Our conveyor and line-drive customers keep asking us for a two-bolt pillow block bearing for 70 mm shafts, and I'd like us to make our own, about 10,000 a year. Their frames are flat steel plate drilled for the common 314 size: two M22 bolts at 280 mm centres, shaft axis 95 mm above the plate. Shafts are plain bar, h6 to h9, with no keyways or threads; some have a shoulder with a fillet up to R2. The frames are welded and nobody lines them up well, so expect the shaft to be 1.5 degrees out. Fitters also want 8 mm of adjustment each way across the shaft.

Normal running is 10 kN at 500 rpm, and it should last 30,000 hours. A loaded belt can put 60 kN straight down on a standing shaft, and a badly routed drive can pull up with 15 kN. It lives in grit and water spray, from -15 to 80 °C. Grease goes in while it runs, through an M10x1 port, because some sites have piped lubrication. When the bearing wears out, the customer should replace that and keep the rest. One person fits it with hand tools, so keep it under 15 kg, and inside 400 mm long, 105 mm wide and 215 mm high, fittings included.

I want it made for 60 euros or less. We have lathes, mills, grinders, presses, heat treatment and a paint line. Around us are the usual suppliers: iron, steel and aluminium foundries, forges, fabricators, rubber and plastics moulders, sintering firms and stockists of standard parts.

---

**What the loads ask of the bearing**

Thirty thousand hours at 500 rpm is 900 million turns. At 10 kN that needs a dynamic rating of 10 × 900^(1/3) = 97 kN. The standing load needs a static rating of 60 kN. The 15 kN upward pull matters less to the balls than to whatever closes over the top of them.

Eight 25.4 mm balls on a 110 mm pitch circle meet both. The static rating is 13.2 × 8 × 25.4² = 68 kN, and the standard formula for the dynamic rating gives 104 kN. Seven such balls would give 59.6 kN static, just short.

**A shaft that is never in line**

A rigidly held deep groove bearing accepts a small fraction of a degree, so 1.5 degrees must be taken up elsewhere. One way is a self-aligning bearing in a split housing. That means two castings, a machined joint and cap bolts, which is hard to fit into 60 euros.

I choose a deep groove bearing whose outer ring is ground to a 150 mm sphere and sits in a matching seat. The whole insert swivels about the centre of the balls, so the raceways and seals stay true to each other. The sphere is that of the standard 314 insert, so the seat also takes a bought replacement.

**Gripping plain bar**

A tapered sleeve grips well and centres the shaft. For a 70 mm shaft it is about 5 mm thick, and my inner ring has only 7.3 mm between bore and groove bottom. The balls would have to move outwards, and there would be a sleeve and nut to pay for.

Two M12x1.5 cup point set screws, 120 degrees apart, do the job with a 6 mm key. They sit in an inner ring 78 mm wide, which reaches 45 mm from the ball plane on the screw side and 33 mm on the other. The bore edges are chamfered 2.1 mm to clear the R2 shoulder fillet.

**Getting the insert into a closed housing**

With no cap, the insert needs another way in. Two slots, 50 mm high, are cast into the back of the seat at the left and right. The insert goes in edgewise, its 42 mm outer ring passing through the slots, and is then swung 90 degrees. The bottom of the seat, which carries the load, stays clear of them.

One slot has a second use. Bearing drag tries to creep the outer ring round, so a 4 mm spring pin stands 2 mm out of the sphere and meets the slot's wall.

**From the seat to the plate**

The housing is one grey iron casting. A welded block would need a ring, a sole and gussets joined before the same machining began.

Under the ball plane there are 20 mm of iron between seat and sole. Shallow arches lighten the sole from the front and back, but a strip 40 mm wide runs through between them, so that the seat bears directly on the plate. Without it the casting would bridge between its feet. At 60 kN the seat pressure is about 60,000 / (150 × 35) = 11 N/mm².

Upward pull is the weak direction for grey iron. At 17 kN each side of the ring carries 8.5 kN over roughly 900 mm², a mean of 9 N/mm². Bending and the corners at the grease port and slots raise that; I estimate a peak near 80 N/mm² against a nominal strength of 250. So I rate the block at 17 kN upwards. Scaled up, 60 kN would pass the strength of the iron.

The bolt slots are 27 × 40 mm, which gives an M22 bolt 9 mm each way across the shaft. A pocket under each foot saves about 0.2 kg. It stops 8 mm short of the bolt slot, so a washer in mid-slot presses on solid iron.

**Grit out, grease through**

Each side has two barriers. A steel flinger turns with the shaft and leaves a gap of about 0.5 mm to the outer ring at its narrowest. Behind it a nitrile lip presses on the inner ring. At 500 rpm the lip sees 2.5 m/s, and nitrile suits grease from -15 to 80 °C. The lip leans outwards, so surplus grease can lift it and leave.

Grease enters at an M10x1 port in the crown and runs down a 4 mm drilling into a 5 mm wide groove round the seat. From there a 3 mm hole takes it through the outer ring beside the raceway. The groove lies 13 mm in front of the ball plane, clear of the loading slots. At 1.5 degrees of tilt, 2 mm of the hole's width still faces the groove.

**Reaching the screws**

The set screws lie 33 mm in front of the ball plane, and the crown's front face is at 30 mm. A notch at the top cuts the rim back to 25.5 mm, so a straight bit can come in from above. The recess round the seat gives an ordinary bent key its room.

**How the pieces are made**

- **Housing:** sand cast, parted on the ball plane, with 1.5 degrees of draft or more on the crown, flanks and feet. Only the sole, bolt pads, seat with its groove and grease port are machined. The rest is painted.
- **Rings:** bearing steel, forged and turned, then hardened and ground. The outer ring is hardened through. The inner ring is induction hardened round the raceway only, because its threaded end must stay soft enough not to crack.
- **Cage, seal carriers and flingers:** pressed from mild steel strip, which suits 20,000 of each a year and the cost aim.
- **Seals:** nitrile moulded onto the carriers.
- **Bought:** balls, rivets, set screws, spring pin and grease nipple, all in standard sizes.

**Order of assembly**

1. Push the inner ring to one side of the outer ring, feed in the balls, centre the ring and space them.
2. Lay on both cage halves and set eight rivets.
3. Add about 0.04 litre of lithium grease and snap in the seals.
4. Press on the flingers, start the set screws and press in the stop pin.
5. Pass the insert through the loading slots, swing it square and screw in the nipple.

**Check against the brief**

- **Frame and shaft:** met. Axis at 95 mm, M22 bolts at 280 mm centres, 70 mm bore.
- **Adjustment:** met, 9 mm each way.
- **Misalignment:** met, 2 degrees each way. At the full 2 degrees a little under half the grease hole is open.
- **Life:** met by calculation for clean grease only. (104 / 10)³ million turns is 37,500 hours at 500 rpm, which nine bearings in ten should reach. Life in grit and spray isn't shown; what they take off must be worked out once the seals have been tested.
- **60 kN down:** met by the balls at 68 kN; the casting, and the set screws when they lie underneath, are to be proof tested. The plate, and any shims, must support the whole sole. With only the feet packed up, the sole bends and its stress rises several times.
- **15 kN up:** to be tested, against the 17 kN rating. That rests on my estimate of the peak, so the stress at the port, notch and slots must also be calculated before release.
- **Grit, spray and temperature:** to be tested.
- **Greasing while running:** port met at M10x1; flow past the lips is to be tested.
- **Replaceable bearing:** met. The housing is kept, but it must come off the shaft first.
- **Size:** met. 360 mm long, about 92 mm wide with the shaft tilted, 195 mm high over the nipple.
- **Mass:** met, about 13 kg.
- **Hand tools:** met, though a screw low in the housing needs the key tipped in or the shaft turned.
- **Cost:** not costed, so the 60 euros are still open. Suppliers' quotes and our own machining time must be added up before we commit to tooling. The one-piece housing, set screws, pressed parts and standard bought parts serve the cost aim.

One trade-off remains with the set screws: they mark the shaft and push it to one side. On an h9 shaft in a bore at +0.03 mm, that is up to 0.05 mm off centre.

design.py (build123d, millimetres) builds the pieces and their assembly, and ends with product, the parts list, where each made piece names the folder of its shop programs. Its other words: bodies: what moves as one, the first standing still; joins: how the copies of a body hold; joints: a tree, each at 0 in the pose drawn; holds_by: the pair that keeps a setting, or hand, or load; stops: copies that meet at the end of a range; couples: gears, screws, belts and cables; order: each copy with the way it comes from, and how far; show: about six seconds of the product at work; stands: false if it is held, hung or bolted down; mounted: what a wall, door or bench holds; comes_out: pulls right out; planet: wheels on a carrier; part_of: the larger machine; carries: the load of its use; yearly: how many are made in a year; spec: the ratings, loads, sizes and flows of such a product; turn: leaves its place by turning; fills: oil, gas, sand, potting or vacuum in a vessel, not drawn.

FILE: design.py
"""Two-bolt pillow block UCP314: a grey iron housing with a sealed, self-aligning ball bearing insert."""
from math import asin, cos, degrees, radians, sin, tan

from build123d import *


# Standard faces of a UCP314 unit and of its UC314 insert
BORE, BORE_EDGE = 70, 2.1  # for a shaft h6 to h9, with a fillet of up to R2 at its shoulder
AXIS_H, HEIGHT, PAD_H = 95, 187, 35
LENGTH, WIDTH = 360, 90
SPHERE_R = 75  # the seat takes any UC314 insert
LONG_END, SHORT_END = 45, 33  # inner ring, from the plane of the balls
BOLT_X, SLOT_L, SLOT_W = 140, 40, 27  # for two M22 bolts with washers
PORT_D, PORT_PITCH, PORT_DRILL, NIPPLE_L = 10, 1, 9, 5.5  # M10x1 for a DIN 71412 A nipple

# Housing: grey iron EN-GJL-250, parted at y = 0
CROWN_R = HEIGHT - AXIS_H
DRAFT, SMALL_DRAFT = 3, 1.5
FLANK_LEAN, FLANK_FILLET = 3, 8
FACE_Y, FACE_LEAN = 35, 1.5
FOOT_X, FOOT_H, FOOT_CORNER, FOOT_BEVEL = 65, 31, 7, 15
BLEND_Z, BLEND_R = (32, 47), (4, 40)  # from the foot's side into the face
EDGE_R, SMALL_R = 3, 2
PAD_R = 30  # each pad is milled flat for the washer
ARCH_H, ARCH_R, ARCH_DRAFT = 8, 250, 7  # low enough to leave a wall under the UC314 seat
RIB_W = 40  # between the two arches the sole runs through and carries the seat
RECESS_R, RECESS_Y, RECESS_DRAFT, MOUTH_R = 80, 22, 4, 4  # the bend of a 6 mm ISO 2936 key clears the mouth at both set screws
NOTCH_R, NOTCH_Y = 26, 25.5  # lets a straight bit reach the set screws
LOADING_W, LOADING_R = 50, 77  # two slots, through which an insert up to 48 wide goes edgewise
POCKET_X, POCKET_L, POCKET_W, POCKET_H, POCKET_CORNER = 90, 44, 56, 13, 12  # under each foot; it stops short of the bolt, so that the washer presses on solid iron
GREASE_Y, GREASE_W, GREASE_R = 13, 5, 76
SPOT_D, SPOT_Z, PORT_THREAD, PORT_DEPTH, FEED_D = 15, 184.5, 7, 9, 4

# Insert: about z, with the balls at z = 0 and the set screws toward +z
BALLS, BALL_D, PITCH_R = 8, 25.4, 55
RACE_R, PLAY, SEAT_PLAY = 13.2, 0.04, 0.03  # groove radius, radial play and play in the seat
INNER_R, CHAMFER = 47, 1
OUTER_HALF, SHOULDER_R, FEED_HOLE = 21, 63, 3
SEAL_Z0, SEAL_Z1, GROOVE_R, LAND_R, ROOT_R = 16, 19, 66.5, 65.9, 0.5
LEAD_IN, LEAD_ANGLE = 1.4, 30  # takes the seal's rim over the land
PIN_D, PIN_L, PIN_WALL, PIN_Z, PIN_FLOOR, PIN_ANGLE = 4, 8, 0.8, -12, 68, 6  # stands in a loading slot
SCREW_D, SCREW_PITCH, SCREW_L, SCREW_Z, SCREW_ANGLES = 12, 1.5, 12, 33, (90, -30)
SCREW_MOUTH = 13.5  # countersunk, as the front lip and flinger pass over the holes
SCREW_BACK, SCREW_BITE = 0.5, 0.25  # as delivered the points leave the bore clear; tightened, they bite into the shaft
CAGE_T, CUP_R, RIVET_D, RIVET_HOLE = 1.5, 13, 3, 3.2
CAGE_W, CAGE_BEND = 13, 5  # a wide band and soft bends let the cups draw
CARRIER_T, CARRIER_R0, CARRIER_R1 = 0.8, 52, 64.5
SPIGOT_H, HOLD_D, HOLD_R, HOLDS = 0.5, 2.5, 58, 8  # marks of the mould, whose spigot centres the carrier and whose pins hold it down
SEAL_T, LIP_ROOT, LIP_Z, LIP_T = 2, 50.5, 19, 1
LIP_GRIP, RIM_GRIP, FLINGER_GRIP = 0.5, 0.4, 0.05  # interference a side
FLINGER_T, FLINGER_R, FLINGER_H, FLINGER_BEND = 1, 65.6, 6, 1.5
TILT = 2  # misalignment that keeps the grease path open

INNER_RACE = PITCH_R - BALL_D / 2 - PLAY / 4 + RACE_R  # centres of the two grooves
OUTER_RACE = PITCH_R + BALL_D / 2 + PLAY / 4 - RACE_R
RING_R = SPHERE_R - SEAT_PLAY / 2
LEAD_R = LAND_R + LEAD_IN * tan(radians(LEAD_ANGLE))
BALL_STEP = 360 / BALLS
ABOVE, BELOW = (Align.CENTER, Align.CENTER, Align.MIN), (Align.CENTER, Align.CENTER, Align.MAX)
SHAFT = Axis((0, 0, AXIS_H), (0, 1, 0))
SECTION = Plane((0, 0, AXIS_H), (0, 0, -1), (1, 0, 0))  # local x is the radius, local y runs along the shaft


def face_y(z):
    return FACE_Y - z * tan(radians(FACE_LEAN))


def upright(foot_h, drafted=True):
    """Crown, flanks and feet, drawn from the parting toward +y."""
    tangent = (CROWN_R * cos(radians(FLANK_LEAN)), AXIS_H + CROWN_R * sin(radians(FLANK_LEAN)))
    root = (tangent[0] + (tangent[1] - foot_h) * tan(radians(FLANK_LEAN)), foot_h)
    with BuildPart() as body:
        with BuildSketch(Plane.XZ):
            with BuildLine():
                Polyline((0, 0), (LENGTH / 2, 0), (LENGTH / 2, foot_h), root, tangent)
                mirror(about=Plane.YZ)
                ThreePointArc(tangent, (0, AXIS_H + CROWN_R), (-tangent[0], tangent[1]))
            make_face()
        extrude(amount=-WIDTH)
        if drafted:
            draft(body.faces().filter_by(Axis.Z).group_by(Axis.Z)[-1], Plane.XZ.reverse(), SMALL_DRAFT)
        draft(body.faces().filter_by(Axis.X) + body.faces().filter_by(lambda f: f.center().Z > AXIS_H / 2) - body.faces().filter_by(Axis.Y), Plane.XZ.reverse(), DRAFT)
        fillet([body.edges().sort_by_distance((side * root[0], WIDTH / 2, foot_h))[0] for side in (1, -1)], FLANK_FILLET)
    return body.part


def recess():
    """The drafted hollow of one face."""
    with BuildPart() as hollow:
        with BuildSketch(SECTION) as section:
            floor = (RECESS_R, RECESS_Y)
            Polygon((0, RECESS_Y), floor, (RECESS_R + (WIDTH - RECESS_Y) * tan(radians(RECESS_DRAFT)), WIDTH), (0, WIDTH), align=None)
            fillet(section.vertices().sort_by_distance(floor)[0], EDGE_R)
        revolve(axis=SHAFT)
    return hollow.part


def housing_half():
    """What the casting's front and back have in common."""
    top = HEIGHT + 1
    face = Plane(Pos(0, FACE_Y, 0) * Rot(FACE_LEAN - 90, 0, 0))
    foot_top = Plane(Pos(0, 0, FOOT_H) * Rot(-SMALL_DRAFT, 0, 0))
    with BuildPart() as pads:
        with BuildSketch():
            SlotCenterToCenter(2 * BOLT_X, 2 * PAD_R)
        extrude(amount=AXIS_H)
        with BuildSketch(foot_top):
            SlotCenterToCenter(2 * BOLT_X, 2 * (PAD_R + SMALL_R) + 1)
        extrude(amount=-POCKET_H)
        fillet(pads.faces().filter_by(foot_top).sort_by(Axis.Z)[-1].inner_wires()[0].edges(), SMALL_R)
        add(upright(PAD_H, drafted=False), mode=Mode.INTERSECT)
    with BuildPart() as arch:
        rise = (FACE_Y - RIB_W / 2) * tan(radians(ARCH_DRAFT))
        with Locations(Plane.XZ.reverse().shift_origin((0, 0, ARCH_H - ARCH_R)).offset(RIB_W / 2)):
            Cone(ARCH_R - rise, ARCH_R + rise, 2 * FACE_Y - RIB_W, align=ABOVE)
        fillet(arch.edges().sort_by(Axis.Y)[0], EDGE_R)
    with BuildPart() as half:
        add(upright(FOOT_H))
        with BuildSketch(Plane.YZ) as side:
            Polygon((0, 0), (WIDTH / 2, 0), (WIDTH / 2, BLEND_Z[0]), (face_y(BLEND_Z[1]), BLEND_Z[1]), (face_y(top), top), (0, top), align=None)
            for z, radius in zip(BLEND_Z, BLEND_R):
                fillet(side.vertices().filter_by_position(Axis.Y, z, z), radius)
        extrude(amount=LENGTH, both=True, mode=Mode.INTERSECT)
        ends = lambda e: abs(e.center().X) > LENGTH / 2 - FOOT_CORNER
        fillet(half.edges().filter_by(ends).group_by(Axis.Y)[-1], FOOT_CORNER)
        fillet([e for e in half.edges().filter_by(ends) if e.center().Z > FOOT_H - EDGE_R and e.center().Y > 1], EDGE_R)
        add(pads)
        # The face runs on round the recess and down between the feet, over the arch
        with BuildSketch(face):
            Rectangle(2 * FOOT_X, 2 * AXIS_H + 20)
        extrude(amount=WIDTH / 4, taper=-FOOT_BEVEL, mode=Mode.SUBTRACT)
        fillet([half.edges().sort_by_distance((side * FOOT_X, WIDTH / 2, FOOT_H / 2))[0] for side in (1, -1)], EDGE_R)
        with BuildSketch(face), Locations((0, -AXIS_H)):
            Circle(RECESS_R + MOUTH_R + 1.5)
        extrude(amount=WIDTH / 4, taper=-FOOT_BEVEL, mode=Mode.SUBTRACT)
        fillet([half.edges().sort_by_distance((side * FOOT_X, FACE_Y, FOOT_H / 2))[0] for side in (1, -1)], SMALL_R)
        add(arch, mode=Mode.SUBTRACT)
        add(recess(), mode=Mode.SUBTRACT)
        fillet(half.edges(Select.LAST).filter_by(GeomType.ELLIPSE), MOUTH_R)
    return half.part


def housing_casting():
    """The housing before it is cored and machined."""
    with BuildPart() as casting:
        add(housing_half())
        mirror(about=Plane.XZ)
        with BuildPart(mode=Mode.SUBTRACT) as slots:  # two loading slots in the back
            with BuildSketch(Plane.XZ.reverse().shift_origin((0, 0, AXIS_H))) as outline:
                Circle(LOADING_R)
                Rectangle(LENGTH, LOADING_W, mode=Mode.INTERSECT)
                fillet(outline.vertices().filter_by(lambda v: abs(v.Y) > 1), EDGE_R)
            extrude(amount=FACE_Y, taper=-SMALL_DRAFT)
            fillet(slots.edges().group_by(Axis.Y)[0], SMALL_R)
        with Locations((0, -NOTCH_Y - NOTCH_R, HEIGHT)):
            Cylinder(NOTCH_R, 2 * NOTCH_R, mode=Mode.SUBTRACT)
        fillet(casting.edges().sort_by_distance((0, -NOTCH_Y, HEIGHT))[0], SMALL_R)
    return casting.part


def foot_pocket():
    """The pocket under the right foot."""
    with BuildPart() as pocket:
        with BuildSketch(), Locations((POCKET_X, 0)):
            RectangleRounded(POCKET_L, POCKET_W, POCKET_CORNER)
        extrude(amount=POCKET_H, taper=DRAFT)
        fillet(pocket.edges().group_by(Axis.Z)[-1], EDGE_R)
    return pocket.part


def make_housing():
    with BuildPart() as housing:
        add(housing_casting())
        add([foot_pocket(), foot_pocket().mirror(Plane.YZ)], mode=Mode.SUBTRACT)
        with BuildSketch(), GridLocations(2 * BOLT_X, 0, 2, 1):
            SlotOverall(SLOT_L, SLOT_W)
        extrude(amount=PAD_H, mode=Mode.SUBTRACT)
        with BuildSketch(SECTION):  # seat and grease groove
            Circle(SPHERE_R)
            Rectangle(SPHERE_R, 2 * RECESS_Y + 2, align=(Align.MIN, Align.CENTER), mode=Mode.INTERSECT)
            with Locations((0, -GREASE_Y)):
                Rectangle(GREASE_R, GREASE_W, align=(Align.MIN, Align.CENTER))
        revolve(axis=SHAFT, mode=Mode.SUBTRACT)
        with Locations((0, -GREASE_Y, SPOT_Z)):  # grease port
            Cylinder(SPOT_D / 2, SPOT_D, align=ABOVE, mode=Mode.SUBTRACT)
            for d, depth in ((PORT_D, PORT_THREAD), (PORT_DRILL, PORT_DEPTH), (FEED_D, SPOT_Z - AXIS_H)):
                Cylinder(d / 2, depth, align=BELOW, mode=Mode.SUBTRACT)
    return housing.part


def radial(angle, radius, z):
    """A place on a ring, with its z pointing away from the ring's axis."""
    return Rot(0, 0, angle) * Pos(radius, 0, z) * Rot(0, 90, 0)


def make_outer_ring():
    with BuildPart() as ring:
        with BuildSketch(Plane.XZ) as section:
            Circle(RING_R)
            with Locations((SHOULDER_R, 0)):
                Rectangle(RING_R, 2 * OUTER_HALF, align=(Align.MIN, Align.CENTER), mode=Mode.INTERSECT)
            chamfer(section.vertices().filter_by_position(Axis.X, LEAD_R, RING_R - CHAMFER), CHAMFER)
            with Locations((OUTER_RACE, 0)):
                Circle(RACE_R, mode=Mode.SUBTRACT)
            for side in (1, -1):  # seal grooves
                steps = ((0, SEAL_Z0), (GROOVE_R, SEAL_Z0), (GROOVE_R, SEAL_Z1), (LAND_R, SEAL_Z1), (LAND_R, OUTER_HALF - LEAD_IN), (LEAD_R, OUTER_HALF), (0, OUTER_HALF))
                Polygon(*[(r, side * z) for r, z in steps][::side], align=None, mode=Mode.SUBTRACT)
            fillet(section.vertices().filter_by_position(Axis.X, GROOVE_R, GROOVE_R), ROOT_R)
        revolve(axis=Axis.Z)
        with Locations(radial(90, PITCH_R, GREASE_Y)):
            Cylinder(FEED_HOLE / 2, RING_R, align=ABOVE, mode=Mode.SUBTRACT)
        with Locations(radial(PIN_ANGLE, PIN_FLOOR, PIN_Z)):
            Cylinder(PIN_D / 2, PIN_L, align=ABOVE, mode=Mode.SUBTRACT)
    return ring.part


def make_inner_ring():
    with BuildPart() as ring:
        with BuildSketch(Plane.XZ) as section:
            with Locations((BORE / 2, -SHORT_END)):
                Rectangle(INNER_R - BORE / 2, SHORT_END + LONG_END, align=Align.MIN)
            chamfer(section.vertices().group_by(Axis.X)[0], BORE_EDGE)
            chamfer(section.vertices().group_by(Axis.X)[-1], CHAMFER)
            with Locations((INNER_RACE, 0)):
                Circle(RACE_R, mode=Mode.SUBTRACT)
        revolve(axis=Axis.Z)
        with Locations(*[radial(angle, INNER_R, SCREW_Z) for angle in SCREW_ANGLES]):
            CounterSinkHole(SCREW_D / 2, SCREW_MOUTH / 2, INNER_R, counter_sink_angle=90)
    return ring.part


def waves(lift):
    """A disc with a dome over each ball; its face lies at lift above the cage's middle."""
    dome, bend = CUP_R + lift, CAGE_BEND + CAGE_T - lift
    with BuildPart() as cup:
        with BuildSketch(Plane.XZ) as section:
            Circle(dome)
            with Locations((0, lift)):
                Rectangle(4 * dome, 4 * dome, align=(Align.CENTER, Align.MAX))
            fillet(section.vertices().sort_by_distance((dome, lift))[0], bend)
            with Locations((0, -1)):
                Rectangle(dome + bend + 1, 2 * dome, align=Align.MIN, mode=Mode.INTERSECT)
        revolve(axis=Axis.Z)
    with BuildPart() as form:
        with Locations((0, 0, lift)):
            Cylinder(PITCH_R + BALL_D, 5 + lift, align=BELOW)
        with PolarLocations(PITCH_R, BALLS):
            add(cup)
    return form.part


def make_cage_half():
    with BuildPart() as cage:
        with BuildSketch():
            Circle(PITCH_R + CAGE_W / 2)
            Circle(PITCH_R - CAGE_W / 2, mode=Mode.SUBTRACT)
            with PolarLocations(PITCH_R, BALLS, BALL_STEP / 2):
                Circle(RIVET_HOLE / 2, mode=Mode.SUBTRACT)
        extrude(amount=BALL_D)
        add(waves(CAGE_T), mode=Mode.INTERSECT)
        add(waves(0), mode=Mode.SUBTRACT)
    return cage.part


def make_seal_carrier():
    with BuildPart() as carrier:
        with BuildSketch(Plane.XY.offset(SEAL_Z0)):
            Circle(CARRIER_R1)
            Circle(CARRIER_R0, mode=Mode.SUBTRACT)
        extrude(amount=CARRIER_T)
    return carrier.part


def make_seal():
    rim, lip, web = GROOVE_R + RIM_GRIP, INNER_R - LIP_GRIP, SEAL_Z0 + SEAL_T
    with BuildPart() as seal:
        with BuildSketch(Plane.XZ):
            Polygon((LIP_ROOT, SEAL_Z0 + SPIGOT_H), (CARRIER_R0, SEAL_Z0 + SPIGOT_H), (CARRIER_R0, SEAL_Z0), (LAND_R, SEAL_Z0),
                    (rim, SEAL_Z0 + 1), (rim, SEAL_Z1 - ROOT_R), (rim - ROOT_R, SEAL_Z1), (SHOULDER_R + 1, SEAL_Z1), (SHOULDER_R, web),
                    (LIP_ROOT, web), (lip + LIP_T, LIP_Z), (lip, LIP_Z), (lip, LIP_Z - LIP_T / 2), align=None)
        revolve(axis=Axis.Z)
        with PolarLocations(HOLD_R, HOLDS):
            Hole(HOLD_D / 2)
        add(make_seal_carrier(), mode=Mode.SUBTRACT)
    return seal.part


def make_flinger():
    bore, z = INNER_R - FLINGER_GRIP, OUTER_HALF - FLINGER_T
    with BuildPart() as flinger:
        with BuildSketch(Plane.XZ) as section:
            Polygon((bore, z), (FLINGER_R, z), (FLINGER_R, OUTER_HALF), (bore + FLINGER_T, OUTER_HALF), (bore + FLINGER_T, z + FLINGER_H), (bore, z + FLINGER_H), align=None)
            fillet(section.vertices().sort_by_distance((bore + FLINGER_T, OUTER_HALF))[0], FLINGER_BEND)
            fillet(section.vertices().sort_by_distance((bore, z))[0], FLINGER_BEND + FLINGER_T)
        revolve(axis=Axis.Z)
    return flinger.part


def make_ball():
    with BuildPart() as ball:
        Sphere(BALL_D / 2)
    return ball.part


def make_rivet():
    """A round-head rivet 3 x 7, as set through both cage halves."""
    with BuildPart() as rivet:
        with Locations((0, 0, -RIVET_D / 3)):
            Sphere(0.93 * RIVET_D)
        split(bisect_by=Plane.XY)
        Cylinder(RIVET_D / 2, CAGE_T, align=BELOW)
        mirror(about=Plane.XY.offset(-CAGE_T))
    return rivet.part


def make_set_screw():
    """ISO 4029: cup point, 6 mm key."""
    with BuildPart() as screw:
        Cylinder(SCREW_D / 2, SCREW_L, align=BELOW)
        chamfer(screw.edges().sort_by(Axis.Z)[0], 2)
        chamfer(screw.edges().sort_by(Axis.Z)[-1], 0.8)
        with Locations((0, 0, -SCREW_L)):
            Cone(3.8, 0, 2, align=ABOVE, mode=Mode.SUBTRACT)
        with BuildSketch():
            RegularPolygon(3, 6, major_radius=False)
        extrude(amount=-4.8, mode=Mode.SUBTRACT)
    return screw.part


def make_stop_pin():
    """ISO 8752: a slit spring pin, as it sits in its hole."""
    with BuildPart() as pin:
        Cylinder(PIN_D / 2, PIN_L, align=ABOVE)
        chamfer(pin.edges().filter_by(GeomType.CIRCLE), PIN_WALL / 2)
        Hole(PIN_D / 2 - PIN_WALL)
        Box(PIN_D, PIN_WALL / 2, PIN_L, align=(Align.MIN, Align.CENTER, Align.MIN), mode=Mode.SUBTRACT)
    return pin.part


def make_grease_nipple():
    """DIN 71412 A: 11 across flats, head 6.5."""
    with BuildPart() as nipple:
        with BuildSketch():
            RegularPolygon(5.5, 6, major_radius=False)
        extrude(amount=3.5)
        with BuildSketch(Plane.XZ) as section:
            Polygon((0, -NIPPLE_L), (PORT_D / 2, -NIPPLE_L), (PORT_D / 2, 3.5), (2.4, 5.5), (2.4, 6.8), (3.4, 8), (2.2, 10.5), (1.2, 10.5), (1.2, 10), (0, 10.4), align=None)
            fillet(section.vertices().sort_by_distance((3.4, 8))[0], 1.2)
        revolve(axis=Axis.Z)
    return nipple.part


if __name__ == "__main__":
    insert = Pos(0, 0, AXIS_H) * Rot(90, 0, 0)
    sides = (insert, insert * Rot(180, 0, 0))
    stations = [insert * Rot(0, 0, k * BALL_STEP) for k in range(BALLS)]
    ball, cage, rivet, screw = make_ball(), make_cage_half(), make_rivet(), make_set_screw()
    carrier, seal, flinger = make_seal_carrier(), make_seal(), make_flinger()
    assembly = Compound(children=[
        Location() * make_housing(),  # Housing-1
        insert * make_outer_ring(),  # Outer ring-1
        insert * make_inner_ring(),  # Inner ring-1
        *[at * Pos(PITCH_R, 0, 0) * ball for at in stations],  # Ball
        *[side * cage for side in sides],  # Cage half
        *[at * Rot(0, 0, BALL_STEP / 2) * Pos(PITCH_R, 0, CAGE_T) * rivet for at in stations],  # Rivet
        *[side * carrier for side in sides],  # Seal carrier
        *[side * seal for side in sides],  # Seal
        *[side * flinger for side in sides],  # Flinger
        *[insert * radial(angle, BORE / 2 + SCREW_BACK + SCREW_L, SCREW_Z) * screw for angle in SCREW_ANGLES],  # Set screw
        insert * radial(PIN_ANGLE, PIN_FLOOR, PIN_Z) * make_stop_pin(),  # Stop pin-1
        Pos(0, -GREASE_Y, SPOT_Z) * make_grease_nipple(),  # Grease nipple-1
    ])

CENTRE, ALONG, FRONT = [0, 0, AXIS_H], [0, 1, 0], [0, -1, 0]
STATIC_RATING = 68000  # N, radial, toward the base
CROWN_RATING = 17000  # N, away from the base: the grey iron ring then stays under a third of its tensile strength
EACH = range(1, BALLS + 1)
CAGE_RATIO = (1 - BALL_D / (2 * PITCH_R)) / 2
BALL_RATIO = -CAGE_RATIO * (2 * PITCH_R + BALL_D) / BALL_D
PIN_SWING = degrees(asin(((LOADING_W - PIN_D) / 2 - PIN_Z * tan(radians(SMALL_DRAFT))) / (PIN_FLOOR + PIN_L)))
CREEP = [round(PIN_ANGLE - PIN_SWING, 1), round(PIN_ANGLE + PIN_SWING, 1)]  # until the pin meets a wall of its slot
TIGHT = 360 * (SCREW_BACK + SCREW_BITE) / SCREW_PITCH
ECCENTRIC = SHOULDER_R - INNER_R - 1  # how far the inner ring is pushed aside to let the balls in


def outward(angle):
    return [cos(radians(angle)), 0, sin(radians(angle))]


def ball_centre(n):
    angle = radians((n - 1) * BALL_STEP)
    return [PITCH_R * cos(angle), 0, AXIS_H + PITCH_R * sin(angle)]


def ball_in(n):
    """A ball drops in at the top of the crescent and is rolled round to its place."""
    step = {"put": [f"Ball-{n}"], "aside": {"Inner ring-1": [0, 0, -ECCENTRIC]}, "path": [[0, 0, SHOULDER_R - PITCH_R - BALL_D / 2 - 0.5], [0, -70, 0]]}
    angle = (90 - (n - 1) * BALL_STEP + 180) % 360 - 180
    return step | ({"turn": {"at": CENTRE, "axis": FRONT, "angle": angle}} if angle else {})


def from_both_sides(name):
    return [{"put": [name.format(n)], "from": way, "travel": 60} for n, way in ((1, FRONT), (2, ALONG))]


product = {
    "name": "Two-bolt pillow block bearing UCP314",
    "yearly": 10000,
    "pieces": {
        "Housing": {"folder": "housing", "material": "cast iron", "finish": "#12448c paint"},
        "Outer ring": {"folder": "outer_ring", "material": "bearing steel 100Cr6", "finish": "steel"},
        "Inner ring": {"folder": "inner_ring", "material": "bearing steel 100Cr6", "finish": "steel"},
        "Cage half": {"folder": "cage_half", "material": "steel DC01", "finish": "steel"},
        "Seal carrier": {"folder": "seal_carrier", "material": "steel DC01", "finish": "steel"},
        "Seal": {"folder": "seal", "material": "rubber NBR", "finish": "black rubber"},
        "Flinger": {"folder": "flinger", "material": "steel DC01", "finish": "#5c5c62 steel"},
        "Ball": {"bought": f"BALL {BALL_D}", "finish": "chrome"},
        "Rivet": {"bought": f"RIVET {RIVET_D}x{2 * CAGE_T:g}"},  # named by its grip; 4 more of shank form the second head
        "Stop pin": {"bought": f"spring pin ISO 8752 {PIN_D}x{PIN_L}", "material": "spring steel", "finish": "blackened steel", "grams": 0.5},
        "Set screw": {"bought": "cup point set screw ISO 4029, M12x1.5, 12 long, 45H", "material": "alloy steel 42CrMo4", "finish": "blackened steel", "grams": 8,
                      "threads": [{"male": True, "d": SCREW_D, "pitch": SCREW_PITCH, "from": [0, 0, 0], "to": [0, 0, -SCREW_L]}]},
        "Grease nipple": {"bought": "grease nipple DIN 71412 A, M10x1", "material": "steel", "finish": "zinc steel", "grams": 6,
                          "threads": [{"male": True, "d": PORT_D, "pitch": PORT_PITCH, "from": [0, 0, 0], "to": [0, 0, -NIPPLE_L]}]},
    },
    "bodies": {
        "frame": ["Housing-1", "Grease nipple-1"],
        "outer": ["Outer ring-1", "Stop pin-1", "Seal-1", "Seal-2", "Seal carrier-1", "Seal carrier-2"],
        "inner": ["Inner ring-1", "Flinger-1", "Flinger-2"],
        **{f"screw {n}": [f"Set screw-{n}"] for n in (1, 2)},
        "cage": ["Cage half-1", "Cage half-2", *[f"Rivet-{n}" for n in EACH]],
        **{f"ball {n}": [f"Ball-{n}"] for n in EACH},
    },
    "joins": [
        ["Stop pin-1", "Outer ring-1", "press"],
        *[[f"Seal-{n}", f"Seal carrier-{n}", "overmould"] for n in (1, 2)],
        *[[f"Seal-{n}", "Outer ring-1", "snap"] for n in (1, 2)],
        *[[f"Flinger-{n}", "Inner ring-1", "press"] for n in (1, 2)],
    ],
    "joints": [
        # The shaft sets and holds the tilt; the range is that of service, and for changing the insert swings right round
        {"name": "align", "type": "ball", "on": "frame", "moves": "outer", "at": CENTRE, "axis": ALONG, "range": {"tilt": [-TILT, TILT], "lean": [-TILT, TILT], "turn": CREEP}, "holds_by": "load"},
        {"name": "shaft", "type": "hinge", "on": "outer", "moves": "inner", "at": CENTRE, "axis": ALONG},
        {"name": "cage", "type": "hinge", "on": "outer", "moves": "cage", "at": CENTRE, "axis": ALONG},
        *[{"name": f"roll {n}", "type": "hinge", "on": "cage", "moves": f"ball {n}", "at": ball_centre(n), "axis": ALONG} for n in EACH],
        # Tightening ends on the machine's shaft, which is no piece of the product
        *[{"name": f"lock {n}", "type": "screw", "on": "inner", "moves": f"screw {n}", "at": [0, -SCREW_Z, AXIS_H], "axis": outward(angle + 180), "pitch": SCREW_PITCH,
           "range": [-360 * SCREW_L / SCREW_PITCH, TIGHT], "comes_out": True} for n, angle in enumerate(SCREW_ANGLES, 1)],
    ],
    "stops": [{"joint": "align.turn", "at": end, "between": ["Stop pin-1", "Housing-1"]} for end in CREEP],
    "couples": [
        {"follows": "cage", "drive": "shaft", "ratio": CAGE_RATIO, "friction": True, "planet": True, "between": ["Ball-1", "Outer ring-1"]},
        *[{"follows": f"roll {n}", "drive": "shaft", "ratio": BALL_RATIO, "friction": True, "planet": True, "between": [f"Ball-{n}", "Inner ring-1"]} for n in EACH],
    ],
    "order": [
        {"put": ["Housing-1"]},
        # Each seal is moulded on its carrier rather than put on it
        *[{"group": f"seal {n}", "steps": [{"put": [f"Seal carrier-{n}"]}, {"put": [f"Seal-{n}"], "from": way, "travel": 10}]} for n, way in ((1, FRONT), (2, ALONG))],
        {"group": "insert", "steps": [
            {"put": ["Outer ring-1"]},
            {"put": ["Inner ring-1"], "from": FRONT, "travel": 80},
            *[ball_in(n) for n in (7, 8, 6, 1, 5, 2, 4, 3)],
            *from_both_sides("Cage half-{}"),
            {"put": [f"Rivet-{n}" for n in EACH], "from": FRONT, "travel": 60},  # bought with one head and set in place; drawn as set
            *from_both_sides("@seal {}"),
            *from_both_sides("Flinger-{}"),
            *[{"put": [f"Set screw-{n}"], "from": outward(angle), "travel": 40} for n, angle in enumerate(SCREW_ANGLES, 1)],
            {"put": ["Stop pin-1"], "from": outward(PIN_ANGLE), "travel": 15},
        ]},
        {"put": ["@insert"], "turn": {"at": CENTRE, "axis": [1, 0, 0], "angle": -90}, "from": ALONG, "travel": 140},
        {"put": ["Grease nipple-1"], "from": [0, 0, 1], "travel": 15},
    ],
    "show": [
        {"move": {"lock 1": TIGHT, "lock 2": TIGHT}, "seconds": 0.8},
        {"move": {"shaft": 720}, "seconds": 3, "steady": True},
        {"move": {"align.tilt": TILT, "shaft": 900}, "seconds": 0.75, "steady": True},
        {"move": {"align.tilt": -TILT, "shaft": 1080}, "seconds": 0.75, "steady": True},
        {"move": {"align.tilt": 0, "shaft": 1260}, "seconds": 0.75, "steady": True},
    ],
    "stands": False,
    "mounted": ["Housing-1"],
    "part_of": "conveyor or fan drive",
    "fills": [{"in": "Outer ring-1", "of": "lithium grease", "litres": 0.04}],  # a third of the room between the seals
    "carries": [{"on": ["Inner ring-1"], "newtons": STATIC_RATING}],  # comes through the shaft and doesn't turn with the ring
    "spec": {
        "size": [LENGTH, WIDTH, None],
        "grams": 12950,
        "mates": [["Housing-1", "UCP 314"], ["Inner ring-1", f"shaft {BORE}"], ["Housing-1", "M10x1"]],
        "loads": [{"on": "Inner ring-1", "newtons": STATIC_RATING, "way": [0, 0, -1], "at": [0, 0, AXIS_H - BORE / 2]},
                  {"on": "Inner ring-1", "newtons": CROWN_RATING, "way": [0, 0, 1], "at": [0, 0, AXIS_H + BORE / 2]}],
        "work": [{"drive": "shaft", "by": "motor", "out": "cage", "travel": round(360 * CAGE_RATIO)}],  # the machine drives the shaft; the bearing has no output but its cage
        "flows": [{"of": "grease", "in": [0, -GREASE_Y, SPOT_Z - PORT_THREAD], "out": [0, -GREASE_Y, AXIS_H + SHOULDER_R - 0.5], "bore": FEED_HOLE}],
    },
}
